**Background**

We hire out soil-preparation machines to greenhouse growers. Most beds are still tilled by someone walking behind a machine in hot, damp and dusty air. We need a driverless, battery-electric tracked robot with a rotary tiller. Growers will run it, and our own fitters will look after it. Satellite fixes are poor under steel roofs, so it must find its way without them.

**Goals**

- Till a strip at least 1.35 m wide in one pass and leave no track marks in it.
- Offer several working depths, from 110 mm or less to at least 180 mm. Hold the set depth while the ground rises or falls by 30 mm.
- Give 300 N m at the tilling rotor. Stones must not break the drive.
- Travel at 3 km/h.
- Till for 1.4 hours on one charge, at a mean draw of 9.6 kW.
- Recharge within 8 hours from a 230 V, 13 A socket.
- Turn round on a 4 m headland, with at least 80 mm of clearance under the raised tiller.

**Constraints**

- At most 2.0 m wide, 1.8 m high and 850 kg.
- Mean ground pressure of no more than 25 kPa, with the tiller raised and 50 kg of soil clinging to it.
- If the front touches a person or a post at full speed, the robot must stop before any rigid part reaches them.
- It can be stopped by hand from either side.
- It can be towed out by its front with 4,000 N.
- Crop wire that catches the highest point with 300 N must not tear anything off.
- 200 machines a year. The maker is a sheet-metal and welding shop with lathes. It cannot make press tools or moulds for this number.

**Design reasoning**

**What the bed decides**

The tiller has to erase the tracks, so it goes behind them. In front, the robot would roll over its own work. The tracks measure 1,100 mm over both, and the blades cut 1,510 mm, or 205 mm more on each side.

I estimate the mass at 680 to 770 kg, and use the upper figure for loads. The flat run of track is 800 mm long. At the limit of 850 kg plus 50 kg of soil, tracks 230 mm wide give 900 × 9.81 / (2 × 0.23 × 0.8) = 24 kPa. Tracks 180 mm wide would give 31 kPa.

**Keeping the nose down**

The raised tiller, about 175 kg plus 50 kg of soil, hangs 0.67 m behind the rear idlers: 151 kg m. The 112 kg battery lies low between the tracks, 0.845 m ahead of the same point, and gives back 95 kg m. The other 390 kg or more supply the rest if they lie 56 / 390 = 0.14 m ahead on average, and the hull's middle is 0.62 m ahead. Against the hull's rear wall it would give back only 35 kg m.

**Two travel drives in a 590 mm hull**

A motor with brake and encoder is 236 mm long and its reducer 122 mm wide. Two in line need 716 mm, but there are 590 mm between the hull sides. So each motor stands upright on a 47:1 bevel-helical reducer.

Each drive gives 4.8 × 47 × 0.9 = 200 N m, and 400 N m at peak. On a sprocket of 126 mm pitch radius, both together pull 3.2 kN. Loose soil that resists with a quarter of the weight needs 1.9 kN. Turning on the spot also drags the tracks sideways. With a friction of 0.7 that adds 0.7 × 7,550 × 0.8 / 4 / 0.87 × 0.126 = 153 N m to the 120 N m a side for rolling, so it uses the peak for a short time.

The sprocket overhangs its bearings. With 7 kN on it, the outer one carries 7 × 121/56 = 15 kN, which a 30208 taper roller bearing, rated at about 60 kN, bears well.

In reverse, both runs at the front idler are tight: 2 × 400 / 0.126 = 6.3 kN. The recoil spring is fitted at 7.1 kN, so the idler stays put. A nut behind the bulkhead holds that preload off the track and sets the sag.

**Lifting the tiller, then letting go of it**

Raising tiller and soil takes 225 × 9.81 × 0.50 = 1,100 N m. An 8 kN screw actuator on a lever of at least 185 mm gives 1,480 N m, and its self-locking screw holds the load.

If the actuator also held the tiller down, every bump under the tracks would change the depth. So its pin runs in a 40 mm slot and can only lift. At work the tiller rests on two skids. One bolt in each depth leg sets 100, 135, 170 or 200 mm. If the raised tiller is thrown up, heels on the cranks land on a hull tie at 21°.

**Driving the rotor from its middle**

A chain case at one end would put a blunt box in uncut soil and leave one rotor spanning 1.5 m. I put the case in the middle, with half a rotor on each side. Each half runs on a splined through shaft and an outer bearing. The price is a ridge 74 mm wide, which a bolted share breaks up ahead of the case.

Thirty-six blades of 6 mm 42CrMo4 sit on six flanges. Two wings and a flange cover 238 mm of each 240 mm pitch.

An 8 kW motor, an 8:1 planetary reducer and a 17:10 chain drive give 25.5 × 8 × 1.7 × 0.93 = 322 N m at 220 rpm. The chain pulls 322 / 0.069 = 4.7 kN, against the 60 kN breaking load of a 16B-1. A slip clutch in the reducer guards against stones.

**Touching a person first**

A soft edge strip would need over 100 mm of foam. Instead a stainless tube, 1,780 mm wide like the machine, stands on two sprung rods with 140 mm of travel. Each rod can also be pushed alone, up to about 115 mm. With 110 mm of travel, the front camera would reach an upright post after 63 mm. The longer rods, and a nose box that is 30 mm deeper to house their springs, put the tube 60 mm further ahead, so the camera reaches the post only after 123 mm. Inductive switches see the rods only at rest, so a lost flag or a cut lead also stops the robot.

The two brakes hold 2 × 8 × 47 / 0.126 = 6.0 kN, which stops 770 kg, and motor rotors that act like another 240 kg, from 3 km/h in 59 mm if the soil grips. The switches trip within 5 mm of a rod's travel, which is 11 mm at the tube's ends, so a rod that is pushed alone leaves 115 − 5 − 59 = 51 mm, or about 0.06 s, for switch, relay and brakes.

**Seeing, current and leads**

A lidar on an aluminium mast looks over the deck, so guidance need not depend on satellites. How well it keeps to a bed under a steel roof is to be tested.

The battery holds 76.8 V × 200 Ah = 15.4 kWh. Each pole has a contactor, and each of the two stop channels drops one of them and a torque-off line. The travel controllers cool through an aluminium tray, the rotor controller on a fan-cooled heat sink.

The tiller's two leads leave through glands in the rear wall. They slide through an eye above the lift pivot, so they are not stretched as the arms swing.

**Shapes for 200 a year**

Hull, track beams, lift and tiller frame are laser-cut, folded or sawn steel, mostly S355, welded in jigs. The shell is welded from 1.5 mm DC01 with straight folds only. It meets the hull at slotted holes with shims, which take up weld error.

Twelve idlers and rollers a machine make 2,400 castings a year. That pays for sand patterns but not for dies. They are ductile iron with sloping flanks, turned only on treads, end faces and bores. Shafts and hubs are turned; their splines and keyways need a subcontractor. Motors, reducers, bearings, tracks, chain, battery, actuator and sensors are bought.

**Building it and opening it again**

The welded hull gets bumper, lift, drives and running gear first. Each track is levered on with its idler drawn back. Battery, tray and electrics go in from above. The tiller is built aside and pinned on at three points, and the shell comes down last.

In service, a hatch and two lids open over most of the electrics, and the fan filters pull off from outside. The chain is tightened by one outside screw, and the oil has a level plug. Taking out the battery means lifting off shell and tray first. I accept that, because it is charged on board.

**Against the brief**

- Tilled width: met, 1,510 mm, covering both tracks.
- Depth: met, 100 to 200 mm.
- Following the ground: missed. At the skids the slot allows about 24 mm each way at the 100 and 135 mm settings. The lift's range ends at −27°, which leaves 23 mm downwards at 170 mm and about 3 mm at 200 mm. The tiller also swings with the lift, so at the ends of its float the depth is about 15 mm off. The depth legs must move back beside the rotor's axis, where the swing hardly alters the depth and the slot allows about 24 × 480 / 300 = 38 mm. The lift must also reach below −27°, so legs, crank and actuator stroke have to be worked out anew. The model below still lacks these new positions, and no machine built from it may go to a grower until they are in.
- Rotor torque: 322 N m by rating, if gears, chain and seals pass on the assumed 0.93. The 300 N m asked needs 0.87, so the losses are to be measured before release. Stones are to be tested, once the clutch's slip torque is set.
- Speed: met, 64 rpm × 0.792 m = 3.0 km/h.
- Running time: 15.4 × 0.9 / 9.6 = 1.4 h, with nothing to spare. To be tested.
- Recharge: 200 Ah / 30 A = 6.7 h. Met, as 8 h would need only 25 A × 87.6 V = 2.2 kW of the socket's 3.0 kW.
- Headland: met, a circle of about 3.3 m.
- Clearance: met on firm ground, 88 mm against 80 mm, under the rubber curtain, the lowest point. If the tracks sink over 8 mm, or only their loaded rear over 5 mm, the lift must go higher.
- Size: met, 1,780 mm over the depth legs and 1,594 mm high.
- Mass: 680 to 770 kg by estimate. To be weighed.
- Ground pressure: met as a mean, 22 kPa at 820 kg. The raised tiller loads the rear more.
- Stop on contact: missed for a person lying down, otherwise to be tested, for low and tall obstacles. The tube's underside is 285 mm up, so a person lying down would pass under it and meet the tow plate or a track. A lower sensing bar must be added before release; the model has none. The tube covers the full width; one of 1,210 mm would leave 285 mm open on each side. If switch, relay and brakes take 0.05 s, the robot stops in 5 + 42 + 59 = 106 mm, or 112 mm at the tube's ends, within the 115 mm of a single rod and the 123 mm to the camera. That takes soil that grips with 0.833² / (2 × 9.81 × 0.059) = 0.6 of the weight. Stops on loose soil must settle whether the rods need still more travel, and no machine may go to a grower before that.
- Stop by hand: met, with a button on the left side and one on the right shoulder.
- Towing: to be tested with the brakes open and the tiller in the soil, because without power the lift cannot raise it. Closed, the travel brakes hold 6.0 kN, more than the pull, so each has a hand lever that locks it open. The levers stand under the two lids, which come off with four screws each while the shell stays on. A switch on each lever breaks the brake's lead, and without brake current no drive starts. With the brakes open, loose soil resists with 770 × 9.81 / 4 = 1.9 kN, which leaves 2.1 kN for gears and tiller. A draw bar leads the pull into the first cross member.
- Crop wire: the mast tube sees 300 × 0.54 / 11 cm³ = 15 MPa, against about 115 MPa for welded 6061-T6. The lidar on top and the thin deck below are to be tested.
- Hot, damp and dusty air: the fans are filtered, but how warm the air in the shell gets has still to be worked out.

design.py (build123d, millimetres) builds the pieces and their assembly, and ends with product, the parts list, where each made piece names the folder of its shop programs. Part 1 of 6:

FILE: design.py
"""Tracked greenhouse robot with a rotary tiller. x across, y to the rear, z up;"left" is the robot's left, at +x."""

import math
from collections import defaultdict
from contextlib import contextmanager

from build123d import *


def polar(r, degrees, centre=(0, 0)):
    return centre[0] + r * math.cos(math.radians(degrees)), centre[1] + r * math.sin(math.radians(degrees))


def circle_of(d, count, start=0, centre=(0, 0)):
    return [polar(d / 2, start + 360 * k / count, centre) for k in range(count)]


def corners(dx, dy, centre=(0, 0)):
    return [(centre[0] + a * dx / 2, centre[1] + b * dy / 2) for a, b in ((-1, -1), (1, -1), (1, 1), (-1, 1))]


def flip(*points):
    """The same points on the other side of the robot."""
    return [(-p[0], *p[1:]) for p in points]


# ---- Standard parts
PITCH = {3: 0.5, 4: 0.7, 5: 0.8, 6: 1, 8: 1.25, 10: 1.5, 12: 1.75, 20: 2.5}  # ISO 261 coarse
CLEAR = {3: 3.4, 4: 4.5, 5: 5.5, 6: 6.6, 8: 9, 10: 11, 12: 13.5, 20: 21}  # ISO 273
FLATS = {4: 7, 5: 8, 6: 10, 8: 13, 10: 16, 12: 18, 20: 30}
BOLT_HEAD = {6: 4, 8: 5.3, 10: 6.4, 12: 7.5}  # ISO 4017
CAP_HEAD = {3: 5.5, 4: 7, 5: 8.5, 6: 10, 8: 13, 10: 16}  # ISO 4762
BUTTON_HEAD = {4: (7.6, 2.2), 5: (9.5, 2.75), 6: (10.5, 3.3)}  # ISO 7380
NUT_HEIGHT = {4: 3.2, 5: 4.7, 6: 5.2, 8: 6.8, 10: 8.4, 12: 10.8, 20: 18}  # ISO 4032
CLINCH = {4: (5.4, 7.9, 2), 5: (6.4, 8.7, 2), 6: (8.7, 11, 4)}  # hole, body, height
PANEL_NUT = {12: (1, 15, 2.5), 16: (1, 19, 2.5), 20: (1.5, 24, 3), 22: (1.5, 27, 5), 32: (1.5, 36, 4)}  # pitch, flats, height
GLANDS = {20: (24, 24, 7, 7), 32: (36, 31, 8, 20)}  # EN 62444: flats, height, thread's length, cable
CIRCLIP = {16: (15.2, 1), 19: (18, 1.2), 22: (21, 1.2), 25: (23.9, 1.2), 35: (33, 1.5)}  # DIN 471: groove, thickness
BORE_CLIP = {62: (65, 2), 80: (83.5, 2.5)}  # DIN 472: groove, thickness
BEARINGS = {6204: (20, 47, 14), 6209: (45, 85, 19), 6305: (25, 62, 17), 6307: (35, 80, 21)}
DRIVE_BEARING, FREE_BEARING, INPUT_BEARING = 6209, 6307, 6305  # the middle and the ends of the rotor, and the cross shaft
KEYS = {10: (8, 5)}  # DIN 6885 by width: height, depth in the shaft
KEY_ROOF = 3.3  # DIN 6885: depth in the hub
SPLINES, SPLINE_MODULE, SPLINE_ANGLE, SPLINE_SHIFT = {30: 22, 40: 30, 50: 38}, 1.25, 20, 0.8  # involute splines NF E 22-141: teeth by nominal diameter
SPLINE_TIP, SPLINE_ROOT = 0.2 * SPLINE_MODULE, 2.9 * SPLINE_MODULE  # off that diameter; the hob cuts the root deeper than the standard's
SPLINE_ROOF = 0.2  # on that diameter, in a hub
SPLINE_STOCK = SPLINE_TIP + 2 * SPLINE_SHIFT * SPLINE_MODULE  # is left on the tips for the hob
SPRING_PIN, BUMPER_PIN = (8, 24), (5, 35)  # ISO 8752
PANEL_HOLE = 22.3  # IEC 60947-5-1
BEARING_GRIP = 0.02  # interference of a bearing's seats: m5 on the larger shafts, N7 in the housings
BEARING_SLIP = 0.03  # G7, in the rotor's hubs
WELD_PLAY = 0.4  # of a plate that is slid along a precision tube (EN 10305, +-0.3) and welded
SIDES = (-1, 1)
HAND = {-1: "right", 1: "left"}
UP, DOWN, AHEAD, BACK = (0, 0, 1), (0, 0, -1), (0, -1, 0), (0, 1, 0)
ON = (Align.CENTER, Align.CENTER, Align.MIN)

# ---- Hull
SLOPE = 9.6  # of the bonnet, the rub rails and the fenders
FALL = math.tan(math.radians(SLOPE))
HULL_X, HULL_T, HULL_Y, FLOOR_Z, TUB_T = 295, 5, 600, 205, 2.5
HULL_OUT = HULL_X + HULL_T
FENDER_Z, FENDER_KINK, FENDER_T, FENDER_LIP = 618, -80, 2, 38
FENDER_FRONT_Z = FENDER_Z - (FENDER_KINK + HULL_Y - FENDER_T) * FALL
SHIM, SHIM_PITCH = (460, 30, 3), 210  # the shell goes over the fenders with this gap, which shims picked from 1 to 5 thick then fill
RAIL_START, RAIL_STATIONS = (FENDER_KINK, FENDER_Z + 22), [50 + k * SHIM_PITCH for k in range(3)]
RAIL_SCREWS = [polar(-s, SLOPE, RAIL_START) for s in RAIL_STATIONS]
SIDE_SCREWS = [(120 + k * SHIM_PITCH, RAIL_START[1]) for k in range(3)]
MEMBER, MEMBER_Y = (60, 60, 3), (-90, 330)  # cross members
TIE = (50, 50, 3)
EAR_TIE = (665, FLOOR_Z + 32)
DRAW_BAR = (40, 40, 3)  # leads the pull on the tow plate into the floor and the first cross member

# ---- Bumper and nose
BUMPER_D, BUMPER_WALL, BUMPER_X, BUMPER_Z = 35, 2, 885, 303  # with its plugs, as wide as the depth legs
PLUG_RIBS, PLUG_GRIP = (-3, -6, -9, -11.5), 0.08  # of the plugs in tube ends: their ribs are 1 over size, and drawn as bent back
PUSH_X, PUSH_D, PUSH_TRAVEL = 255, 20, 140  # the bumper trips within 5, or 11 at the tube's ends, and from 3 km/h the robot stops in 101 more if the soil grips; the front camera is 123 behind the tube's front
PUSH_SOCKET, PUSH_EYE = (36, 21), (13, 7)  # slots in tube and rods: at a push on one end the tube turns, and its pins slide inward in the rods
BUMPER_PINS = [(side * (PUSH_X + (PUSH_EYE[0] - PUSH_EYE[1]) / 2), 0) for side in SIDES]
NOSE_BOX_X, NOSE_BOX_Y, NOSE_BOX_Z, NOSE_BOX_TOP, NOSE_BOX_T = 292, -800, 238, 345, 2.5
GUIDE_D, GUIDE_SPIGOT, GUIDE_FLANGE, GUIDE_BOSS, GUIDE_SCREWS = 26, 5, 6, 13, circle_of(56, 3)  # each rod runs in two guides
BUMPER_Y = NOSE_BOX_Y - GUIDE_BOSS - PUSH_TRAVEL - BUMPER_D / 2
COLLAR, FLAG_D, FLAG_T = (40, 15), 40, 10
SWITCH_GAP, SWITCH_LAP, SWITCH_LENGTH, TAB, TAB_T, TAB_Z = 2, 3.5, 60, 30, 6, 348
COVER_T, COVER_TOP, COVER_R = 2, 410, 56  # closes the nose box, flush with its face
COVER_BOLTS = [(x, 380) for x in (-150, 150)]
GUARD_WIDTH, GUARD_T, GUARD_LOW, GUARD_BACK = 130, 3, 292, -625  # the bright strap that lies over both
GUARD_SCREWS = corners(80, 40, (0, GUARD_BACK - 35))
TOW_T, TOW_X, TOW_LOW, TOW_TOP = 8, 105, 128, 290
TOW_EYE = (TOW_X - 48, TOW_LOW + 42)

# ---- Tracks: rubber track 230 x 72 x 43
TRACK_X, TRACK_WIDTH, TRACK_PITCH, TRACK_LINKS = 435, 230, 72, 43
TREAD, CARCASS = 20, 20
HORN, HORN_IN, HORN_OUT = 24, 14, 29  # guide horns
SPROCKET_AT, SPROCKET_TEETH, SPROCKET_T = (490, 425), 11, 20
SPROCKET_R = SPROCKET_TEETH * TRACK_PITCH / (2 * math.pi) - CARCASS / 2
FRONT_IDLER_R, REAR_IDLER_R, ROLLER_R, IDLER_RIM = 140, 105, 60, 25
IDLER_Z, REAR_IDLER_AT = 195, (620, TREAD + CARCASS + REAR_IDLER_R)
ROLLERS = [(y, TREAD + CARCASS + ROLLER_R) for y in (-180, 25, 230, 435)]


def track_wheels(idler_y):
    return [(*SPROCKET_AT, SPROCKET_R), (idler_y, IDLER_Z, FRONT_IDLER_R), (*ROLLERS[0], ROLLER_R), (*REAR_IDLER_AT, REAR_IDLER_R)]


# ---- Wheels, beam and tensioner
WHEEL_HALF, WHEEL_SEAT, WHEEL_BORE, WHEEL_HUB, ROLLER_HUB, ROLLER_WAIST = 50, 28, 40, 68, 57, HORN_OUT + 6
AXLE_D, WHEEL_SEAL = 25, (25, 47, 7)
BEAM_HALF, BEAM_T, BEAM_TOP, BEAM_LOW, BEAM_WEB = 60, 5, 245, 76, (-195, 505)
BEAM_WINDOWS = [(100, 70, (55, 180)), (80, 80, (200, 172)), (60, 70, (440, 177)), *[(130, 30, (y, 106)) for y in (-78, 128, 332)]]  # mud falls out here
BEAM_ROOF, ROOF_T, BULKHEAD_T, BULKHEAD_Y = 235, 3, 10, (145, 325)
PAD, PAD_T, PAD_Z, PAD_BOLTS, END_PLATE_T = (140, 70), 15, 170, corners(100, 34), 12
PAD_X = TRACK_X - BEAM_HALF - BEAM_T - PAD_T
FORK_T, FORK_HEIGHT, FORK_REACH, BRIDGE_T = 8, 56, FRONT_IDLER_R + 10, 20
FORK_IN = BEAM_HALF - 0.5 - FORK_T
SLIDER_D, IDLER_RANGE = 28, (-15, 45)
TENSION_ROD, SPRING_SEAT_T, RECOIL_SPRING = 480, 5, (74, 14, 325)  # spring: outside, wire, fitted length
SEAT_SPIGOT = (44, 10)  # centres each end of the spring on the rod
TRACK_GUARD_T, TRACK_GUARD_BOLTS = 2, [(-240, 160), (-60, 225), (130, 160), (130, 225), (360, 225), (490, 200)]

# ---- Travel drive; z along the shaft is x on the robot
TRAVEL_RATIO, END_WASHER_T = 47, 6
TAPER = (40, 80, 19.75)  # 30208
DRIVE_BARREL, DRIVE_FLANGE, DRIVE_FLANGE_T, DRIVE_BOLTS = 98, 158, 12, (130, 6, 0)
DRIVE_PILOT, DRIVE_DOWEL, DRIVE_KEEPERS = 3, polar(DRIVE_BOLTS[0] / 2, 90), [polar(DRIVE_BOLTS[0] / 2, a) for a in (210, 330)]  # these hold housing and gear motor until their six screws are in
INNER_CONE, OUTER_CONE, DRIVE_MOUTH, DRIVE_SEAL = 304, 380, 392, (60, 80, 8)
HUB_FACE, HUB_END, HUB_BORE, HUB_PILOT, HUB_BOLTS = TRACK_X - SPROCKET_T / 2, 440, 38, 60, circle_of(88, 6)
REDUCER_BORE, REDUCER_WIDTH, REDUCER_TOP, REDUCER_INPUT = 35, 122, 127, 67
OUTPUT_GEAR = (116, 241, 261)  # the bevel wheel inside the reducer: diameter, from, to
DRIVE_KEYS = [(REDUCER_BORE, 10, 70, 240), (HUB_BORE, 10, 50, 410)]  # shaft, width, length, middle
MOTOR_FLANGE, MOTOR_SCREWS, MOTOR_LENGTH, BRAKE_LENGTH, ENCODER_LENGTH = 116, corners(92, 92), 165, 43, 28

# ---- Lift
LIFT_AT, LIFT_RANGE, EAR = (790, 300), (-27, 20), 64
PIVOT, PIVOT_PILOT, PIVOT_BOLTS, PIVOT_BUSH = 25, 45, (92, 4, 45), (32, 25, 39, 3.5)  # bush: outside, length, flange, its thickness
ROCK_D, ROCK_WALL, ROCK_X, ROCK_END = 60, 5, 283, 291
CRANK, TOWER, CRANK_ANGLE, CRANK_T, ARM_T = 210, 260, 90, 8, 6
CLEVIS, LUG_T, LUG_REACH, EYE = 13, 8, 35, 25  # half the gap between two lugs; an eye's width
TOP_PIN, HITCH_PIN, RAM_PIN, HITCH_FORK = 19, 22, 16, 10
RAM_FOOT, RAM_SHUT, RAM_STROKE, RAM_TUBE, RAM_WAY = (320, 490), 395, 175, 56, 100
RAM_HEAD, TOWER_AT = polar(CRANK, CRANK_ANGLE, LIFT_AT), polar(TOWER, CRANK_ANGLE, LIFT_AT)
FLOAT, FLOAT_ANGLE = 40, CRANK_ANGLE - 90  # the actuator only lifts: at work its pin stands mid-slot, and the tiller floats 45 up and down on its skids
LIFT_STOP, HEEL_REACH, HEEL_R = 21, 140, 15  # if the raised tiller is thrown up, the cranks' heels land on the tie at this angle
BOOT_LENGTH = 40
BOOT_Z = RAM_FOOT[1] + (HULL_Y + BOOT_LENGTH - RAM_FOOT[0]) * (RAM_HEAD[1] - RAM_FOOT[1]) / (RAM_HEAD[0] - RAM_FOOT[0])
RAM_SOCKETS = [(-12, 85), (12, 85)]  # signals, supply
RAM_COVER_T, RAM_COVER_SCREWS = 2, corners(130, 150, (0, RAM_FOOT[1] + 25))
TILLER_GLANDS = {32: (90, 325), 20: (140, 325)}  # these grip the tiller's cables in the rear wall
CABLE_EYE, WAY_D = (94, LIFT_AT[0], LIFT_AT[1] + 62), 40  # the cables slide 40 through this eye as the tiller rises

# ---- Rotor
BLADE_T, BLADE_REACH, BLADE_WING, BLADE_BACK, BLADE_EDGE, BLADE_BEND, BEVEL, BLADE_LAND = 6, 145, 115, 8, 55, 24, 25, 0.6
ROTOR_R, BLADE_BOLTS = math.hypot(BLADE_REACH, BLADE_EDGE), circle_of(114, 6, -75)
ROTOR_TUBE, ROTOR_WALL, ROTOR_IN, ROTOR_X = 70, 3, 76, 708  # one half lies on each side of the chain case
ROTOR_PLUG = ROTOR_TUBE - 2 * ROTOR_WALL - WELD_PLAY
FLANGES, FLANGE_X, FLANGE_PITCH, FLANGE_D, FLANGE_T, HELIX = 3, 636, 240, 148, 8, 20  # the blades cut to 10 from the side plates, and to 6 from the case
HUB_D, HUB_FLANGE, HUB_FLANGE_T, ROTOR_HUB_BOLTS, ROTOR_SEAL = 98, 136, 12, circle_of(118, 6, 30), (45, 70, 10)
HUB_CUP = (84, ROTOR_TUBE + 2, 8)  # outside, bore, depth: it laps the rotor's end, and keeps twine and grit from the seal
MIDDLE_SEAT, MIDDLE_MOUTH, SEAT_X, HUB_MOUTH = 25, 59, 740, 723
MIDDLE_PLAY = 0.8  # end play of the two middle bearings; a case that is welded so narrow as to leave none gets more hub gaskets
HUB_CAP_T, PAPER_T = 3, 0.5

# ---- Rotor drive: chain ISO 606 16B-1
ROTOR_RATIO, CHAIN_PITCH, CHAIN_ROLLER, CHAIN_LINKS, CHAIN_TEETH = 8, 25.4, 15.88, 42, (17, 10)
CHAIN_CENTRES = 360  # 0.8 short of a taut chain; the slipper takes up the slack
CHAIN_WHEELS = [(0, z, CHAIN_PITCH / 2 / math.sin(math.pi / n)) for z, n in zip((0, CHAIN_CENTRES), CHAIN_TEETH)]
TOOTH_T, CHAIN_HUBS, SPROCKET_FACE = 16.2, (80, 55), 20
CASE_R, CASE_T, CASE_HALF, CASE_SIDE_T, CASE_TOP = 86, 4, 23, 8, 440
CASE_X, CASE_Y = CASE_HALF + CASE_SIDE_T, CASE_R + CASE_T  # its outside
CASE_RIM, CASE_RIM_T, CASE_LID_T, GASKET_T = 18, 6, 3, 1.5
GASKET_SET, CASE_BOLTS = 0.8 * GASKET_T, [(side * (CASE_X + CASE_RIM / 2), k * (CASE_Y + CASE_RIM / 2) / 3) for side in SIDES for k in (-3, -1, 1, 3)]
FILLER_AT, OIL_LEVEL, OIL_PLUG, OIL_BOSS = (0, 62), 25, 16, 8
INPUT_AT, CROSS_TUBE, CROSS_WALL, INPUT_BORE, INPUT_FLANGE, INPUT_SCREWS = (0, CHAIN_CENTRES), 80, 2.5, 74, 118, (102, 4, 45)
CROSS_SEAT, INPUT_END, END_COVER_T = 28, 60, 7
GEAR_BOLTS, GEAR_FLANGE, GEAR_PILOT, BIG_FLANGE, BIG_SCREWS, BIG_MOTOR, BIG_BRAKE = (130, 6, 0), 156, 4, 180, corners(152, 152), 250, 45
MOTOR_X, CARRIER_X = -140, -80  # from the reducer's face
SLIPPER_T, SLIPPER_R, SLIPPER_PIN, ADJUSTER_BOSS, ADJUSTER_LENGTH = 15, 300, 12, 10, 60
SLIPPER_CREST, SLIPPER_PIVOT, ADJUSTER_TIP = (230, 43), (320, 20), (283, 22)  # up the case's front wall, and in from it
SHARE_T, SHARE_LENGTH, SHARE_RAKE, SHARE_KNEE = 6, 148, 20, -10  # it breaks the ridge that the blades leave ahead of the case
SHARE_SEAT, SHARE_BOLTS = (40, 80, 12), [(0, 35), (0, 65)]

# ---- Tiller: its points are (y, z) from the rotor's axis. It is set down, with blades and skids on the soil, and sinks in as it tills
ROTOR_AT, TILLER_X, PLATE_T = (1270, ROTOR_R), 765, 6
TILLER_OUT = TILLER_X + PLATE_T
HOOD, HOOD_T = [(-280, -55), (-280, 118), (-245, 160), (-110, 195), (170, 150)], 3
HOOD_TOP = Plane((0, *HOOD[-1]), (1, 0, 0), (0, HOOD[-2][1] - HOOD[-1][1], HOOD[-1][0] - HOOD[-2][0]))
HOOD_RIM, HOOD_RIM_T, RIM_BOLTS = 26, 8, [(0, 0.12), (0, 0.88), (2, 0.5), (3, 0.25), (3, 0.85)]  # bolts: facet, and share of its length
RIM_GAP = 7  # of the hood's rims to the outer blades' tips
PLATE_EDGE = [(-297, -140), (80, -66)]  # the side plates' lower edge, which slices the soil
CURTAIN_T, CURTAIN_LOW, CURTAIN_TOP, CURTAIN_STRIP = 5, -150, 108, (20, 6)
CURTAIN_SCREWS = [(x, CURTAIN_TOP - CURTAIN_STRIP[0] / 2) for x in range(-700, 701, 200)]
STOCK_X, STOCK_T, HITCH = 240, 6, (-255, 215)  # headstock
STOCK_BAR = (-CASE_Y - TIE[0] / 2, TOWER_AT[1] - ROTOR_AT[1])
HITCH_AT = (ROTOR_AT[0] + HITCH[0], ROTOR_AT[1] + HITCH[1])
TOP_HITCH_AT = (ROTOR_AT[0] + STOCK_BAR[0] - TIE[0] / 2 - LUG_REACH, TOWER_AT[1])
TOP_LINK = TOP_HITCH_AT[0] - TOWER_AT[0]
GEAR_X = STOCK_X + STOCK_T + PAPER_T
STUB_SPLINES = [(40, -106, -71, 0.1), (50, 0.5 - MIDDLE_SEAT, MIDDLE_SEAT - 0.5, 0.05), (40, 71, 106, 0.1)]  # nominal diameter, from, to, backlash
CROSS_SPLINES = [(30, 1 - SPROCKET_FACE, SPROCKET_FACE - 12, 0.05), (30, GEAR_X + 20, GEAR_X + 40, 0.2)]  # the second is short and slack: a toothed coupling, which tilts half a degree

# ---- Depth legs: heights are from the skid's sole
LEG, LEG_X, LEG_Y, LEG_TOP = (50, 50, 2), 835, -180, 320
HEAD_D, HEAD_HEIGHT, HEAD_R, HEAD_T = 110, 105, 42, 1.5  # a bell, which keeps soil and rain out of the socket
LEG_CAP_T, LEG_BOSS = 3, 20
SOCKET, SOCKET_LOW, SOCKET_TOP = (60, 60, 4), 180, 295
LEG_TRAVEL, LEG_STEP = 90, 23  # the tiller sinks until its socket sits on the leg's lower bolt, whose four holes give depths of 100, 135, 170 and 200
LEG_BOLTS = (SOCKET_TOP + FLATS[10] / 2, SOCKET_LOW - LEG_TRAVEL - FLATS[10] / 2)
LEG_SLEEVE = (14, 1.5, LEG[0])  # it passes through both walls, and takes the bolt's pull
LEG_HOLE = LEG_SLEEVE[0] + 0.5
SKID, SKID_T, SKID_WIDTH = [(-80, 30), (-35, 0), (35, 0), (120, 38)], 6, 80  # a rocker, because the tiller tips back as it sinks

# ---- Flap
FLAP_PIN, FLAP_EDGE, FLAP_BOSS, FLAP_ANGLE, FLAP_SWING, FLAP_T = 12, 9, 16, -60, 85, 2  # its hinge rod fills the gap to the hood
FLAP_AT = polar(FLAP_EDGE, -20, HOOD[-1])
FLAP_EYE, FLAP_GAP = FLAP_PIN + 0.6, 3  # the eyes of frame and flap are welded on a rod, and each may be 3 out of place along it
FLAP_LENGTH, FLAP_TAIL, FLAP_LEVER = 270, (64, 35), (80, 25)  # tail and lever: length, angle to the flap
FLAP_ROD_X, FLAP_ROD_THREAD = TILLER_OUT + 18, 22
ROD_FOOT, ROD_FOOT_UP = [polar(FLAP_LEVER[0], FLAP_ANGLE + FLAP_LEVER[1] + swing, FLAP_AT) for swing in (0, FLAP_SWING)]
ROD_HEAD, ROD_X, ROD_D, TRUNNION = (FLAP_AT[0] - 10, FLAP_AT[1] + 270), 276, 12, 30
ROD_SPAN, ROD_SPAN_UP = math.dist(ROD_FOOT, ROD_HEAD), math.dist(ROD_FOOT_UP, ROD_HEAD)
FLAP_SPRING, STOP_SLEEVE, ROD_THREADS = (24, 3, ROD_SPAN - TRUNNION - 5), (16, 1.5, ROD_SPAN_UP - TRUNNION - 5), (48, 30)

# ---- Battery and electrics
BATTERY, BATTERY_Y, BATTERY_FOOT = (460, 580, 255), -225, 8
BEARER, BEARER_Y, BATTERY_SCREW_X, BATTERY_PIN_X = (30, 10), (-425, -25), 245, 200
BATTERY_EYES = corners(320, BATTERY[1] + 36, (0, BATTERY_Y))
BATTERY_Z = FLOOR_Z + TUB_T + BEARER[1]
BATTERY_FRONT, POLE_X, POLE_Z = BATTERY_Y - BATTERY[1] / 2, 110, 425
BATTERY_SOCKETS = {"charge": -200, "bus": -50, "key": 50}
TRAY, TRAY_T, TRAY_Y, TRAY_Z, TRAY_RAIL = (580, 680), 4, -170, 504, (30, 4)
TRAY_SCREWS = [(side * (HULL_X - 18), TRAY_Y + y) for side in SIDES for y in (-310, 310)]
BOX, BOX_HEIGHT, BOX_T, BOX_LIP, BOX_WAY = (300, 230), 85, 2, 24, 18
BOX_SCREWS, BOX_LID_SCREWS = corners(BOX[0] - 24, BOX[1] - 60), corners(BOX[0] + 32, BOX[1] - 60)
POWER_AT, CONTROL_AT, WIRE_Z = (0, -215), (435, 400), 42  # WIRE_Z: terminals and cable holes above a box's floor
FENDER_TOP = FENDER_Z + FENDER_T
BUS_X, BUS_Y, BUS, STAND = (26, 68, POLE_X), 88, (20, 10), 25
FUSE_AT, CONTACTOR_AT, FUSE_POSTS, SMALL_POSTS, COIL_Z = (POLE_X, -56), (POLE_X, 34), 25, 14, 24
SMALL_FUSE_AT = (BUS_X[0], FUSE_AT[1] + FUSE_POSTS - SMALL_POSTS)
BRANCH_FUSES, BRANCH_WAY = [(x, CONTACTOR_AT[1]) for x in (-BUS_X[0], *BUS_X[:2])], (-14, 60)  # lift, right track, left track
POWER_WAYS = [(x, -1) for x in (-POLE_X, -BUS_X[0], BUS_X[0], POLE_X)] + [(-x, 1) for x in (*BUS_X, 0, -BUS_X[0])]
SIDE_WAYS = [(y, BOX_T + z) for y, z in (BRANCH_WAY, (CONTACTOR_AT[1], COIL_Z))]
BOARD, BOARD_R, BOARD_T, BOARD_AT, BOARD_RISE = (140, 190), 3, 1.6, (-45, 0), 8
BOARD_SCREWS = corners(BOARD[0] - 12, BOARD[1] - 12) + [(6 - BOARD[0] / 2, 0), (BOARD[0] / 2 - 6, 0)]
PLUG_X, PLUG_Y, SAFETY_PLUG, RELAY_AT = 12 - BOARD[0] / 2, (-70, -45, -20, 20, 45, 70), (-46, 0), (95, 0)
COIL_WAYS, ENTRY, ENTRY_T, ENTRY_SCREWS = (-32.5, 32.5), (170, 26), 10, [(-94, 0), (94, 0)]  # the plugs pass the control box's cut-out, and a split frame then closes it
# Units on two feet: size, middle
DRIVER_Y, DRIVER_ENDS, DRIVER_PORTS = 90, 45, (-36, -12, 12, 36)
TRAVEL_DRIVER, ROTOR_DRIVER, DRIVER_X = (100, 130, 50), (170, 130, 70), 190
HEAT_SINK, SINK_FAN = (206, 130, 80), (60, 25)
CONVERTER, CONVERTER_AT = (100, 90, 50), (0, -440)
ISOLATOR, ISOLATOR_AT = (56, 64, 55), (POLE_X + 10, -440)
JUNCTION, FRONT_JUNCTION, SAFETY_JUNCTION, REAR_JUNCTION = (190, 44, 24), (-200, -370), (200, -370), (-435, 545)
COMPUTER, COMPUTER_AT, COMPUTER_PORTS = (170, 120, 60), (435, 10), (-44, -22, 22, 44)
CHARGER, CHARGER_AT, EARTH_AT = (180, 300, 110), (-435, 290), (-480, 90)
FOOT, FOOT_T = 16, 4

# ---- Shell: sizes of its inner skin
SKIN, SKIN_BEND = 1.5, 2
BODY_X, DECK_Z = 573, 913
SHOULDER_IN, SHOULDER_DROP = 88, 68
KINK_Y = 25  # where the bonnet meets the level deck
NOSE_X, NOSE_Y, NOSE_CORNER_Y, NOSE_LOW = 105, -823, -748, 495
BROW_Y = -745
CHIN_BACK, CHIN_Z = 120, 432
TAIL_Y, TAIL_TOP_Y, SKIRT_Z = 748, 680, 612
SKIRT_STEP = [(60, SKIRT_Z), (-48, 536)]
SHELL_Y, LIP_X = HULL_Y + 4, BODY_X - SHIM[2]  # the shell's opening, which goes down over the hull, and the fenders' lips
DECK_X = BODY_X - SHOULDER_IN
BONNET = Plane((0, KINK_Y, DECK_Z), (1, 0, 0), Vector(UP).rotate(Axis.X, SLOPE))
BROW_Z = DECK_Z - SHOULDER_DROP - (KINK_Y - NOSE_CORNER_Y) * FALL
NOSE_TOP = [(NOSE_X, NOSE_Y, BROW_Z), (BODY_X, NOSE_CORNER_Y, BROW_Z)]
NOSE_FOOT = [(x, y, NOSE_LOW) for x, y, _ in NOSE_TOP]
CHIN_FOOT = [(x, y + CHIN_BACK, CHIN_Z) for x, y, _ in NOSE_TOP]
KINK = [(DECK_X, KINK_Y, DECK_Z), (BODY_X, KINK_Y, DECK_Z - SHOULDER_DROP)]
BROW_MIDDLE = (NOSE_X, BROW_Y, DECK_Z - (KINK_Y - BROW_Y) * FALL)
CHEEK_WAY = (Vector(NOSE_TOP[1]) - Vector(NOSE_TOP[0])).normalized()
BROW_PLANE = Plane(BROW_MIDDLE, z_dir=CHEEK_WAY.cross(Vector(BROW_MIDDLE) - Vector(NOSE_TOP[0])))
BROW_TOP = [BROW_MIDDLE, tuple(BROW_PLANE.intersect(Axis(KINK[0], BONNET.y_dir)))]
TAIL = [(DECK_X, TAIL_TOP_Y, DECK_Z), (BODY_X, TAIL_Y, DECK_Z - SHOULDER_DROP), (BODY_X, SHELL_Y, SKIRT_Z)]
NOSE_FACE = Plane((0, NOSE_Y, 0), (1, 0, 0), AHEAD)
CHIN_FACE = Plane((0, NOSE_Y + CHIN_BACK / 2, (NOSE_LOW + CHIN_Z) / 2), (1, 0, 0), (0, CHIN_Z - NOSE_LOW, -CHIN_BACK))
TAIL_FACE = Plane((0, (TAIL_Y + SHELL_Y) / 2, (TAIL[1][2] + SKIRT_Z) / 2), (1, 0, 0), (0, TAIL[1][2] - SKIRT_Z, SHELL_Y - TAIL_Y))
TAIL_TOP_FACE = Plane((0, (TAIL_Y + TAIL_TOP_Y) / 2, DECK_Z - SHOULDER_DROP / 2), (1, 0, 0), (0, SHOULDER_DROP, TAIL_Y - TAIL_TOP_Y))

# ---- Lamps and sensors
LAMP_ALONG, LAMP_Z = 185, 611  # middle of a recess, along the nose's slanted facet
RECESS, RECESS_DEPTH = (330, 135), 50
BUCKET_FLOOR, BUCKET_SHIFT = (276, 124), 22
LAMP, LAMP_DEPTH, AMBER = (256, 104), 34, 92
LAMP_SCREWS = [(BUCKET_SHIFT + side * 90, 0) for side in SIDES]
LAMP_FACES = {side: Plane((side * (NOSE_X + LAMP_ALONG * CHEEK_WAY.X), NOSE_Y + LAMP_ALONG * CHEEK_WAY.Y, LAMP_Z), (side * CHEEK_WAY.X, CHEEK_WAY.Y, 0), (side * CHEEK_WAY.Y, -CHEEK_WAY.X, 0)) for side in SIDES}
SONAR_AT, CAMERA_AT = (215, 0), (0, 670)
LIGHT_BAR, LIGHT_SCREWS = (330, 26, 24), [(-70, 0), (70, 0)]
DOME_AT = (0, 470)
AERIAL_AT = (0, 280)
STOP_BUTTONS = [(-300, 0), (300, 0)]
SHOULDER = Plane(Vector(SHOULDER_IN / 2 - BODY_X, KINK_Y, DECK_Z - SHOULDER_DROP / 2) - BONNET.y_dir * 250, BONNET.y_dir, Vector(SHOULDER_IN, 0, SHOULDER_DROP).cross(BONNET.y_dir))
CONTROL_FACE, CONTROLS = Plane.YZ.offset(BODY_X), {"Horn": (-360, 720), "Key switch": (-300, 720), "Reset button": (-240, 720)}
SIDE_STOP = (-170, 720)
FRONT_STOPS = [(SHOULDER, (0, 0)), (CONTROL_FACE, SIDE_STOP)]  # right and left: in reach from outside the tiller's path, and 1.3 m ahead of its blades
FANS, FAN, FAN_DEPTH, FAN_SCREWS = [(-190, -50), (190, -50)], 120, 38, 105  # high up, and clear of what the tracks throw
FILTER_T, MAT_T, FILTER_WALL = 3, 12, 2.5

# ---- Hatch, lids and doors; the hatch's sizes lie in the bonnet's plane
LID_RISE, LID_GAP = 22, 4
HATCH = [(473, -44), (473, -704)]
HATCH_OPENING = (876, 568, 30, (0, -376))
LOCK_AT, LOCK_ROD, LOCK_SOCKET = (-625, -95), 10, (14, 20, 36)  # a rod from the left side turns the hook; socket: width, floor and mouth below the skin
LOCK_YZ = tuple(BONNET.from_local_coords((0, *LOCK_AT)))[1:]
HOOK_T, HOOK_HUB, KEEPER_BAR = 4, 10, (12, 20)  # the keeper's bar lies so far above the rod
SEAL_GRIP, SEAL_WIDE = 4, 28  # a bulb of 25 is squeezed to 18, by 28%
HINGE_X, HINGE_V, HINGE, KNUCKLE = 375, -39, (100, 64, 3), 10
HINGE_HOLES = (60, 40)
HINGE_W = LID_RISE + SKIN + KNUCKLE / 2
STRUT_X, STRUT_LUG, STRUT_LUG_T, STRUT_LENGTH = 420.5, 46.5, 6, 385
STRUT_HEAD, STRUT_FOOT = (-189, LID_RISE - STRUT_LUG), (-439, -STRUT_LUG)  # past centre when shut
LID, LID_AT = (252, 560), (347, 330)
LID_OPENING = (LID[0] - 80, LID[1] - 80, 30)
LID_SCREWS = corners(LID[0] - 40, LID[1] - 40)
BOSS = LID_RISE - SKIN
DOOR, DOOR_AT, DOOR_T, DOOR_GAP = (425, 170), (272, 745), 2, 2
DOOR_LAP, DOOR_HINGE_Y, DOOR_HINGE_Z, HANDLE_Y = 15, 491, (695, 795), 100
DOOR_TAPE, CAM_Z, CAM_T = (10, 3), -14.1, 4  # the tape is squeezed by a third
RUB_RAIL, RUB_RAIL_LENGTH, RAIL_ACCESS = (30, 20, 2), 640, 11

# ---- Mast
BASE_T, BASE_TOP, BASE_FOOT, BASE_HEIGHT = 3, (146, 102), (222, 144), 127
MAST_Y, MAST_Z = 104, DECK_Z + SKIN + BASE_HEIGHT + BASE_T
BASE_SCREWS, MAST_SCREWS = corners(170, 96), corners(94, 56)
DECK_ANGLE, ANGLE_GAUGE = (30, 3), 16  # angles under the deck carry the mast; their holes lie so far from the heel
DECK_BEAM_Y = MAST_Y + BASE_SCREWS[0][1] + ANGLE_GAUGE
MAST, MAST_LEAN, MAST_HEIGHT, MAST_PLATE = (70, 50, 3), 16, 425, 6
MAST_REACH = MAST_HEIGHT * math.tan(math.radians(MAST_LEAN))
LIDAR, LIDAR_AHEAD = 96, 28
LIDAR_SCREWS = [polar(38, a) for a in (200, 270, 340)]
MAST_WAY, MAST_BORE = 30, 22  # cable holes and their grommets, which pass an M12 plug


# ======== Shared features


def outline(*points):
    """A flat face through points (x, y) or (x, y, corner radius)."""
    with BuildSketch() as flat:
        area = sum(a[0] * b[1] - a[1] * b[0] for a, b in zip(points, points[1:] + points[:1]))
        Polygon(*[p[:2] for p in points[:: 1 if area > 0 else -1]], align=None)
        for x, y, r in (p for p in points if len(p) == 3):
            fillet(flat.vertices().sort_by_distance((x, y, 0))[0], r)
    return flat.sketch


def tangents(wheels):
    """For circles (x, y, r) listed anticlockwise: the direction, in degrees, from each one's centre to the point where a belt leaves it."""
    return [math.degrees(math.atan2(b[1] - a[1], b[0] - a[0]) - math.acos((a[2] - b[2]) / math.dist(a[:2], b[:2]))) for a, b in zip(wheels, wheels[1:] + wheels[:1])]


def belt_edges(wheels, grow=0):
    leave, edges = tangents(wheels), []
    for k, (a, b) in enumerate(zip(wheels, wheels[1:] + wheels[:1])):
        wrap = (leave[k] - leave[k - 1]) % 360
        edges.append(Edge.make_three_point_arc(*[polar(a[2] + grow, leave[k] - wrap * f, a) for f in (1, 0.5, 0)]))
        edges.append(Edge.make_line(polar(a[2] + grow, leave[k], a), polar(b[2] + grow, leave[k], b)))
    return edges


def belt(wheels, grow=0):
    """The face inside a belt that is laid round circles (x, y, r)."""
    return Face(Wire(belt_edges(wheels, grow)))


def beside(points, t):
    """The corners of a path that runs t to the left of the one through points."""
    ways = [(Vector(b) - Vector(a)).normalized() for a, b in zip(points, points[1:])]
    return [tuple(Vector(p) + Vector(UP).cross(a + b) * (t / (1 + a.dot(b))))[:2] for p, a, b in zip(points, ways[:1] + ways, ways + ways[-1:])]


def bent(points, t, r):
    """Section of a bent sheet: one skin runs through points, the metal lies to its left, r is the inside radius."""
    near, far = list(points), beside(points, t)
    for k, (a, p, b) in enumerate(zip(points, points[1:], points[2:]), 1):
        turn = (Vector(p) - Vector(a)).cross(Vector(b) - Vector(p)).Z
        near[k], far[k] = (*p, r + t * (turn > 0)), (*far[k], r + t * (turn < 0))
    return outline(*near, *far[::-1])


def folded(base, out, flanges, t, r):
    """A folded sheet. base and each flange are the corners of a flat facet of one skin, and the metal lies toward out.
    A flange is (number of the facet that it hangs on, corners); its first two corners lie on the fold."""
    facets = [[Vector(p) for p in f] for f in (base, *(f for _, f in flanges))]
    faces = [Face(Wire.make_polygon(f)) for f in facets]
    normals, folds = [faces[0].normal_at() * math.copysign(1, faces[0].normal_at().dot(Vector(out)))], []
    for child, (parent, _) in enumerate(flanges, 1):
        p, n = facets[child][0], normals[parent]
        along = (facets[child][1] - p).normalized()
        a, b = [(v - along * v.dot(along)).normalized() for v in (p - faces[parent].center(), faces[child].center() - p)]
        angle, axis = a.get_angle(b), a.cross(b).normalized()
        radius = -r if b.dot(n) < 0 else r + t
        back = abs(radius) * math.tan(math.radians(angle / 2))
        normals.append(n.rotate(Axis((0, 0, 0), axis), angle))
        faces[parent] = faces[parent].split(Plane(p - a * back, z_dir=-a))
        faces[child] = faces[child].split(Plane(p + b * back, z_dir=b))
        folds.append((parent, child, p - a * back, p + b * back, along, n, radius, axis, angle))
    solids = [Solid.extrude(f, n * t) for f, n in zip(faces, normals)]
    for parent, child, start, end, along, n, radius, axis, angle in folds:
        spans = [[(Vector(v) - q).dot(along) for v in faces[k].vertices() if (Vector(v) - q).cross(along).length < 1e-4] for k, q in ((parent, start), (child, end))]
        first, last = start + along * max(map(min, spans)), start + along * min(map(max, spans))
        solids.append(Solid.revolve(Face(Wire.make_polygon([first, last, last + n * t, first + n * t])), angle, Axis(start + n * radius, axis)))
    return solids[0].fuse(*solids[1:], tol=1e-4).clean()


def walls(floor, rim, gap=0.5):
    """The flanges of a pan, from the floor's corners to the rim's; each stops gap short of its corners."""
    flanges = []
    for k in range(len(floor)):
        a, b, c, d = map(Vector, (floor[k - 1], floor[k], rim[k], rim[k - 1]))
        step = (b - a).normalized() * gap
        flanges.append((0, [a + step, b - step, c - step, d + step]))
    return flanges


def level(points, z):
    return [(x, y, z) for x, y in points]


def turned(start, outside, inside=(), edge=1):
    """Half section of a turned piece from z = start, with chamfered edges. Steps are (diameter, z where it ends)."""
    def run(steps):
        return [p for (d, z), z0 in zip(steps, [start, *(z for _, z in steps)]) for p in (Vector(d / 2, z0), Vector(d / 2, z))]

    ring, points = run(outside) + run(inside or [(0, outside[-1][1])])[::-1], []
    for a, p, b in zip(ring[-1:] + ring, ring, ring[1:] + ring[:1]):
        room = min((p - a).length, (b - p).length)
        if p.X > 0 and (p - a).cross(b - p).Z > 0 and room >= 2:
            size = edge if room > 4 else min(edge, 0.5)
            points += [p + (a - p).normalized() * size, p + (b - p).normalized() * size]
        else:
            points.append(p)
    return Plane.XZ * outline(*[(p.X, p.Y) for p in points])


def box_tube(w, h, wall):
    with BuildSketch() as tube:
        RectangleRounded(w, h, 2 * wall)
        RectangleRounded(w - 2 * wall, h - 2 * wall, wall, mode=Mode.SUBTRACT)
    return tube.sketch


def angle_bar(leg, t):
    return outline((0, 0), (leg, 0), (leg, t), (t, t), (t, leg), (0, leg))


def window(w, h, r, centre=(0, 0)):
    return outline(*[(*p, r) for p in corners(w, h, centre)])


def holes(d, points, plane=Plane.XY, reach=40):
    """Holes square to a plane, through all that lies within reach of it."""
    with Locations(*[plane.location * Pos(*p) for p in points]):
        Cylinder(d / 2, 2 * reach, mode=Mode.SUBTRACT)


def end_thread(d, z, way, depth):
    """A tapped hole in a shaft's end at z, which looks along way (1 or -1), with its deeper core hole."""
    holes(d, [(0, 0)], Plane.XY.offset(z - way * depth / 2), depth / 2)
    holes(round(d - PITCH[d], 1), [(0, 0)], Plane.XY.offset(z - way * depth), 3 * PITCH[d])


def keyway(shaft, width, length, z):
    """DIN 6885 keyway on the +x side of a shaft, with its middle at z."""
    with BuildSketch(Plane.YZ.offset(shaft / 2 - KEYS[width][1]), mode=Mode.PRIVATE) as slot:
        with Locations((0, z)):
            SlotOverall(length, width, rotation=90)
    extrude(slot.sketch, width, mode=Mode.SUBTRACT)


def hub_keyway(bore, width):
    Box(bore / 2 + KEY_ROOF, width, 2000, align=(Align.MIN, Align.CENTER, Align.CENTER), mode=Mode.SUBTRACT)


def spline(d, tip, backlash=0):
    """Section of an involute spline of nominal diameter d, with a tooth on +x."""
    teeth, angle = SPLINES[d], math.radians(SPLINE_ANGLE)
    pitch, root = SPLINE_MODULE * teeth, d - SPLINE_ROOT
    thickness = SPLINE_MODULE * (math.pi / 2 + 2 * SPLINE_SHIFT * math.tan(angle)) - backlash

    def on_flank(tooth, side, diameter):
        roll = math.acos(pitch * math.cos(angle) / diameter)
        return polar(diameter / 2, 360 * tooth / teeth + side * math.degrees(thickness / pitch + math.tan(angle) - angle - math.tan(roll) + roll))

    flanks = [[on_flank(k, side, at) for at in (tip, (tip + root) / 2, root)[::side]] for k in range(teeth) for side in SIDES]
    return Face(Wire([edge for a, b in zip(flanks, flanks[1:] + flanks[:1]) for edge in (Edge.make_three_point_arc(*a), Edge.make_line(a[-1], b[0]))]))


def shaft_spline(d, z0, z1, backlash):
    extrude(Pos(0, 0, z0) * (window(d + 2, d + 2, 1) - spline(d, d, backlash)), z1 - z0, dir=UP, mode=Mode.SUBTRACT)


def hub_spline(d, z0, z1):
    extrude(Pos(0, 0, z0) * spline(d, d + SPLINE_ROOF), z1 - z0, dir=UP, mode=Mode.SUBTRACT)


def hexagon(flats, z=0):
    return Pos(0, 0, z) * outline(*circle_of(flats / math.cos(math.pi / 6), 6))


def post(d, z0, z1, points=((0, 0),), mode=Mode.ADD):
    with Locations(*level(points, z0)):
        Cylinder(d / 2, z1 - z0, align=ON, mode=mode)


def block(w, h, z0, z1, points=((0, 0),), mode=Mode.ADD):
    with Locations(*level(points, z0)):
        Box(w, h, z1 - z0, align=ON, mode=mode)


# ======== Standard parts


def make_bolt(d, length):
    with BuildPart() as bolt:
        extrude(hexagon(FLATS[d]), BOLT_HEAD[d])
        post(d, -length, 0)
    return bolt.part


def make_cap_screw(d, length):
    with BuildPart() as screw:
        revolve(turned(-length, [(d, 0), (CAP_HEAD[d], d)], edge=0.4), Axis.Z)
        extrude(hexagon(0.8 * d, 0.45 * d), d, mode=Mode.SUBTRACT)
    return screw.part


def make_button_screw(d, length):
    head, high = BUTTON_HEAD[d]
    with BuildPart() as screw:
        post(head, 0, high)
        fillet(screw.edges().sort_by(Axis.Z)[-1], 0.85 * high)
        post(d, -length, 0)
        extrude(hexagon(0.62 * d, 0.4 * high), high, mode=Mode.SUBTRACT)
    return screw.part


def make_nut(d):
    with BuildPart() as nut:
        extrude(hexagon(FLATS[d]), NUT_HEIGHT[d])
        Hole(d / 2)
    return nut.part


def make_thin_nut(d):
    with BuildPart() as nut:
        extrude(hexagon(FLATS[d]), d / 2)
        Hole(d / 2)
    return nut.part


def make_lock_nut(d):
    with BuildPart() as nut:
        extrude(hexagon(FLATS[d]), NUT_HEIGHT[d])
        post(0.9 * FLATS[d], 0, NUT_HEIGHT[d] + 0.3 * max(d, 6))
        Hole(d / 2)
    return nut.part


def make_panel_nut(d):
    with BuildPart() as nut:
        extrude(hexagon(PANEL_NUT[d][1]), PANEL_NUT[d][2])
        Hole(d / 2)
    return nut.part


def make_clinch_nut(d):
    shank, body, high = CLINCH[d]
    with BuildPart() as nut:
        post(body, 0, high)
        post(shank, -0.9, 0)
        Hole(d / 2)
    return nut.part


def make_circlip(d):
    groove, t = CIRCLIP[d]
    lugs = [polar(groove / 2 + 2, -90 + side * 400 / d) for side in SIDES]
    with BuildPart() as clip:
        post(groove + 2 + 0.12 * d, 0, t, [(0, 0.4)])
        post(3.9, 0, t, lugs)
        holes(groove, [(0, 0)])
        holes(1.7, lugs)
        block(2.5, d, 0, t, [(0, -d / 2)], Mode.SUBTRACT)
    return clip.part


def make_bore_circlip(d):
    groove, t = BORE_CLIP[d]
    with BuildPart() as clip:
        post(groove, 0, t)
        holes(groove - 0.16 * d, [(0, 0)])
        holes(2.5, [polar(groove / 2 - 0.04 * d, -90 + side * 18) for side in SIDES])
        block(d / 5, d, 0, t, [(0, -d / 2)], Mode.SUBTRACT)
    return clip.part


def ball_track(number, play, mode):
    """A rotor bearing's balls, drawn as one ring, and their groove"""
    bore, outside, width = BEARINGS[number]
    if number in (DRIVE_BEARING, FREE_BEARING):
        with Locations((0, 0, width / 2)):
            Torus((bore + outside) / 4, 0.15 * (outside - bore) + play, mode=mode)


def make_inner_ring(number):
    bore, outside, width = BEARINGS[number]
    with BuildPart() as ring:
        post(bore + 0.32 * (outside - bore), 0, width)
        Hole(bore / 2)
        ball_track(number, 0.03, Mode.SUBTRACT)
    return ring.part


def make_outer_ring(number):
    bore, outside, width = BEARINGS[number]
    with BuildPart() as ring:  # with its balls and shields
        post(outside, 0, width)
        Hole((bore + 0.32 * (outside - bore)) / 2 + 0.03)
        ball_track(number, 0, Mode.ADD)
    return ring.part


def make_shaft_seal(shaft, outside, width):
    r, rim = shaft / 2, outside / 2 + 0.1
    with BuildPart() as seal:  # DIN 3760 AS; its open side looks along +z
        revolve(Plane.XZ * outline((r, 0), (rim, 0), (rim, width), (rim - 2, width), (rim - 2, 2), (r + 2.5, 2), (r + 2.5, width - 0.5), (r, width - 2), (r + 1.2, 1.5), (r, 0.6)), Axis.Z)
    return seal.part


def make_key(width, length):
    with BuildPart() as key:
        with BuildSketch():
            SlotOverall(length, width)
        extrude(amount=KEYS[width][0])
    return key.part

def make_spring_pin(d, length):
    with BuildPart() as pin:
        revolve(turned(0, [(d + 0.04, length)], [(5 * d / 8, length)]), Axis.Z)
        block(0.6, d, 0, length, [(0, d / 2)], Mode.SUBTRACT)
    return pin.part


def make_gland(d):
    flats, high, thread, cable_d = GLANDS[d]
    with BuildPart() as gland:  # as tightened on its cable
        post(0.95 * flats, 0, high)
        fillet(gland.edges().sort_by(Axis.Z)[-1], 0.18 * flats)
        extrude(hexagon(flats), 0.24 * high)
        extrude(hexagon(flats, 0.28 * high), 0.36 * high)
        post(d, -thread, 0)
        Hole(cable_d / 2 + 0.1)
    return gland.part


def make_grommet(hole, bore, t):
    with BuildPart() as grommet:
        revolve(turned(-t - 3, [(hole + 2, -t), (hole, 0), (hole + 4.5, 3)], [(bore, 3)], 0.5), Axis.Z)  # push-in type: the inner lip is the smaller
    return grommet.part


# ======== Hull


def make_hull_side():
    rise, (y, z) = 10, LIFT_AT
    with BuildPart() as side:
        extrude(outline((-HULL_Y, FLOOR_Z), (y - 60, FLOOR_Z, 40), (y + EAR, z - EAR, 50), (y + EAR, z + EAR, 50), (y - 70, z + EAR, 40), (HULL_Y, 480), (HULL_Y, FENDER_Z + rise), (FENDER_KINK, FENDER_Z + rise), (-HULL_Y, FENDER_FRONT_Z + rise)), HULL_T)
        holes(DRIVE_BARREL + 0.4, [SPROCKET_AT])
        holes(CLEAR[10], circle_of(*DRIVE_BOLTS, centre=SPROCKET_AT))
        holes(6, DRIVE_KEEPERS, Plane(SPROCKET_AT))
        holes(CLEAR[8], [DRIVE_DOWEL], Plane(SPROCKET_AT))
        holes(PIVOT_PILOT + 0.3, [LIFT_AT])
        block(PIVOT + 2, 2 * EAR, 0, HULL_T, [(y, z + EAR)], Mode.SUBTRACT)  # the rock shaft drops in here
        holes(CLEAR[10], circle_of(*PIVOT_BOLTS, centre=LIFT_AT))
    return side.part


def guide_holes(wall):
    holes(GUIDE_D + 1, [(side * PUSH_X, BUMPER_Z) for side in SIDES], wall)  # the guides are lined up on their rod before they are tightened
    holes(CLEAR[6], [(side * (PUSH_X - x), BUMPER_Z + z) for side in SIDES for x, z in GUIDE_SCREWS], wall)


def make_tub():
    front, rear = Plane.XZ.offset(HULL_Y), Plane.XZ.offset(-HULL_Y)
    with BuildPart() as tub:
        extrude(Plane.YZ * bent([(-HULL_Y, FENDER_FRONT_Z), (-HULL_Y, FLOOR_Z), (HULL_Y, FLOOR_Z), (HULL_Y, FENDER_Z)], TUB_T, 4), HULL_X, both=True)
        guide_holes(front)
        holes(CLEAR[6], COVER_BOLTS, front)
        extrude(rear * window(RAM_WAY + 10, 400, 30, (0, RAM_FOOT[1] + 195 - RAM_WAY / 2)), 10, both=True, mode=Mode.SUBTRACT)  # the actuator drops in here
        holes(CLINCH[6][0], RAM_COVER_SCREWS, rear)
        for d, at in TILLER_GLANDS.items():
            holes(d + 0.5, [at], rear)
        holes(12, [(0, y) for y in (-HULL_Y + 40, HULL_Y - 40)], Plane.XY.offset(FLOOR_Z))  # drains
    return tub.part


def fender(side):
    front = -HULL_Y + FENDER_T

    def at(x, y, up=0):
        return side * x, y, FENDER_Z - max(FENDER_KINK - y, 0) * FALL + up

    def lip(y0, y1):
        return [at(LIP_X, y0), at(LIP_X, y1), at(LIP_X, y1, FENDER_LIP), at(LIP_X, y0, FENDER_LIP)]

    top = [at(HULL_OUT, FENDER_KINK), at(LIP_X, FENDER_KINK), at(LIP_X, HULL_Y), at(HULL_OUT, HULL_Y)]
    slope = [*top[:2], at(BODY_X, front), at(HULL_OUT, front)]
    apron = [at(HULL_OUT, front), at(LIP_X - 4, front), (side * (LIP_X - 4), front, CHIN_Z), (side * HULL_OUT, front, CHIN_Z)]
    with BuildPart() as sheet:
        add(folded(top, UP, [(0, slope), (1, apron), (0, lip(FENDER_KINK + 60, HULL_Y - 15)), (1, lip(front + 25, FENDER_KINK - 30))], FENDER_T, SKIN_BEND))
        holes(CLINCH[6][0], SIDE_SCREWS + RAIL_SCREWS, Plane.YZ.offset(side * LIP_X), 5)
        holes(CLINCH[5][0], [p for p in FENDER_NUTS if p[0] * side > 0], Plane.XY.offset(FENDER_Z), 5)
    return sheet.part


def make_left_fender():
    return fender(1)


def make_right_fender():
    return fender(-1)


def make_shim():
    with BuildPart() as shim:  # it slides up round the screws, once they are started
        with BuildSketch():
            add(window(*SHIM[:2], 5))
            with Locations((0, SHIM[1] / 2)), GridLocations(SHIM_PITCH, 0, 3, 1):
                SlotCenterToCenter(SHIM[1], 8, rotation=90, mode=Mode.SUBTRACT)
        extrude(amount=SHIM[2])
    return shim.part


def make_cross_member():
    with BuildPart() as member:
        extrude(box_tube(*MEMBER), PAD_X - END_PLATE_T, both=True)
    return member.part


def make_member_end():
    with BuildPart() as plate:
        extrude(window(PAD[0], PAD[1] + 6, 6, (0, 3)), END_PLATE_T)
        holes(CLEAR[12], PAD_BOLTS)
        holes(14, [(0, 0)])  # vent
    return plate.part


def make_tie():
    with BuildPart() as tie:
        extrude(box_tube(*TIE), HULL_X, both=True)
        holes(6, [(0, HULL_X - 40)], Plane.XZ)  # vent
    return tie.part


def make_nose_box():
    inside = NOSE_BOX_X - NOSE_BOX_T
    floor = [(inside, -HULL_Y), (inside, NOSE_BOX_Y + NOSE_BOX_T), *flip((inside, NOSE_BOX_Y + NOSE_BOX_T), (inside, -HULL_Y))]
    low, front = level(floor, NOSE_BOX_Z + NOSE_BOX_T), Plane.XZ.offset(-NOSE_BOX_Y)
    with BuildPart() as box:
        add(folded(low, DOWN, walls(low, level(floor, NOSE_BOX_TOP))[1:], NOSE_BOX_T, 4))
        guide_holes(front)
        holes(20, [(side * PUSH_X, -HULL_Y - 30) for side in SIDES], Plane.XY.offset(NOSE_BOX_Z))  # drains
    return box.part


def make_tow_plate():
    half = [(TOW_X + 5, TOW_TOP, 10), (TOW_X + 5, TOW_LOW + 100, 10), (TOW_X - 10, TOW_LOW + 85, 10), (TOW_X + 4, TOW_LOW, 42), (18, TOW_LOW, 20)]
    with BuildPart() as plate:
        with BuildSketch():
            add(outline(*half, (0, TOW_LOW + 14, 10), *flip(*half[::-1])))
            with Locations(TOW_EYE, *flip(TOW_EYE)):
                Circle(20, mode=Mode.SUBTRACT)  # two towing eyes
            with Locations((0, TOW_LOW + 62)):
                SlotOverall(56, 20, rotation=90, mode=Mode.SUBTRACT)
        extrude(amount=TOW_T)
    return plate.part


def make_draw_bar():
    with BuildPart() as bar:
        extrude(box_tube(*DRAW_BAR), MEMBER_Y[0] - MEMBER[0] / 2 - NOSE_BOX_Y)
    return bar.part


def make_nose_cover():
    t, foot = COVER_T, COVER_BOLTS[0][1] - 16
    outside = [(NOSE_BOX_Y, NOSE_BOX_TOP), (NOSE_BOX_Y, COVER_TOP, COVER_R), (-HULL_Y, COVER_TOP, SKIN_BEND + t), (-HULL_Y, foot)]
    inside = [(-HULL_Y - t, foot), (-HULL_Y - t, COVER_TOP - t, SKIN_BEND), (NOSE_BOX_Y + t, COVER_TOP - t, COVER_R - t), (NOSE_BOX_Y + t, NOSE_BOX_TOP)]
    with BuildPart() as cover:
        extrude(Plane.YZ * outline(*outside, *inside), NOSE_BOX_X, both=True)
        holes(CLINCH[6][0], COVER_BOLTS, Plane.XZ.offset(HULL_Y))
        holes(CLINCH[6][0], GUARD_SCREWS, Plane.XY.offset(COVER_TOP))
    return cover.part


def make_cover_cheek():
    front, rear, top = NOSE_BOX_Y + COVER_T, -HULL_Y - COVER_T, COVER_TOP - COVER_T
    with BuildPart() as cheek:
        extrude(outline((front, NOSE_BOX_TOP), (front, top, COVER_R - COVER_T + 0.5), (rear, top, SKIN_BEND + 1), (rear, NOSE_BOX_TOP)), COVER_T)
    return cheek.part


def make_nose_guard():
    with BuildPart() as guard:
        extrude(Plane.YZ * bent([(NOSE_BOX_Y, GUARD_LOW), (NOSE_BOX_Y, COVER_TOP), (GUARD_BACK, COVER_TOP)], GUARD_T, COVER_R - 1), GUARD_WIDTH / 2, both=True)
        holes(CLEAR[6], GUARD_SCREWS, Plane.XY.offset(COVER_TOP))
    return guard.part


def make_bumper():
    with BuildPart() as bumper:
        with BuildSketch(Plane.YZ):
            Circle(BUMPER_D / 2)
            Circle(BUMPER_D / 2 - BUMPER_WALL, mode=Mode.SUBTRACT)
        extrude(amount=BUMPER_X, both=True)
        with BuildSketch(Plane.XZ), Locations(*BUMPER_PINS):
            SlotOverall(*PUSH_SOCKET)
        extrude(amount=-BUMPER_D, mode=Mode.SUBTRACT)
        holes(BUMPER_PIN[0], BUMPER_PINS)
    return bumper.part


def make_bumper_plug():
    with BuildPart() as plug:
        revolve(turned(-13, [(BUMPER_D - 2 * BUMPER_WALL - 2.4, 0), (BUMPER_D, 5)]), Axis.Z)
        for z in PLUG_RIBS:
            post(BUMPER_D - 2 * BUMPER_WALL + PLUG_GRIP, z, z + 0.9)
        post(BUMPER_D - 10, -13, 0, mode=Mode.SUBTRACT)
    return plug.part


# Along a push rod, z runs forward from the nose box's face, and x inward.
PUSH_HEAD, PUSH_WALL = NOSE_BOX_Y - BUMPER_Y, NOSE_BOX_Y + HULL_Y
PUSH_SEAT, PUSH_TAIL = -GUIDE_SPIGOT - 1 - COLLAR[1], PUSH_WALL - TUB_T - GUIDE_BOSS
PUSH_TIP = PUSH_HEAD + 10
SWITCHES = [(side * PUSH_X, NOSE_BOX_Y - PUSH_TAIL + SWITCH_LAP) for side in SIDES]
SWITCH_Z = BUMPER_Z + FLAG_D / 2 + SWITCH_GAP


def make_push_rod():
    with BuildPart() as rod:
        revolve(turned(PUSH_TAIL, [(PUSH_D, PUSH_TIP)]), Axis.Z)
        end_thread(10, PUSH_TAIL, -1, 22)
        with BuildSketch(Plane.XZ), Locations((0, PUSH_HEAD)):
            SlotOverall(*PUSH_EYE)
        extrude(amount=PUSH_D, both=True, mode=Mode.SUBTRACT)
    return rod.part


def make_push_guide():
    with BuildPart() as guide:
        revolve(turned(-GUIDE_SPIGOT, [(GUIDE_D, 0), (70, GUIDE_FLANGE), (32, GUIDE_BOSS)], [(PUSH_D + 0.5, GUIDE_BOSS)]), Axis.Z)
        holes(CLEAR[6], GUIDE_SCREWS)
    return guide.part


COLLAR_SCREW = Plane((14.5, 5, 0), z_dir=BACK)


def make_clamp_collar():
    d, width = COLLAR
    with BuildPart() as collar:
        revolve(turned(-width / 2, [(d, width / 2)], [(PUSH_D, width / 2)], 0.5), Axis.Z)
        block(d / 2 + 2, 1.6, -width, width, [(d / 2 - 2, 0)], Mode.SUBTRACT)
        holes(6, [(0, 0)], COLLAR_SCREW)
        holes(CLEAR[6], [(0, 0)], COLLAR_SCREW, 5)
        holes(CAP_HEAD[6] + 0.5, [(0, 0)], COLLAR_SCREW.offset(10), 10)
    return collar.part


def make_switch_flag():
    return washer(FLAG_D, 10.2, FLAG_T)  # round, so that it cannot turn away from its switch; also the rod's forward stop


def make_switch_tab():
    with BuildPart() as tab:
        extrude(outline((-TAB / 2, 0), (TAB / 2, 0), (TAB / 2, TAB, 6), (-TAB / 2, TAB, 6)), TAB_T)
        holes(12.5, [(0, GUIDE_BOSS + SWITCH_LAP)])
    return tab.part


def coil(outside, wire, length):
    with BuildPart() as spring:
        post(outside, 0, length)
        Hole(outside / 2 - wire)
    return spring.part


BUMPER_SPRING = (36, 2.2, PUSH_SEAT - PUSH_WALL)


def make_bumper_spring():
    return coil(*BUMPER_SPRING)


def make_bumper_switch():
    with BuildPart() as switch:  # on only while it sees the flag at rest: a push, a lost flag or a cut lead stops the robot
        post(12, 0, SWITCH_LENGTH)
    return switch.part


# ======== Tracks


def taut_idler():
    """Where the front idler stands when the track's cord is taut."""
    y = -400
    for _ in range(8):
        y += (sum(e.length for e in belt_edges(track_wheels(y), CARCASS / 2)) - TRACK_LINKS * TRACK_PITCH) / 2
    return y


IDLER_Y = taut_idler()
TRACK_WHEELS = track_wheels(IDLER_Y)


def track_stations(shift):
    """A place on the cord at each pitch: local x along the track, y inward."""
    edges, places = belt_edges(TRACK_WHEELS, CARCASS / 2), []
    s = shift * TRACK_PITCH
    for edge in edges:
        while s < edge.length and len(places) < TRACK_LINKS:
            places.append(Plane(edge @ (s / edge.length), edge % (s / edge.length), UP).location)
            s += TRACK_PITCH
        s -= edge.length
    return places
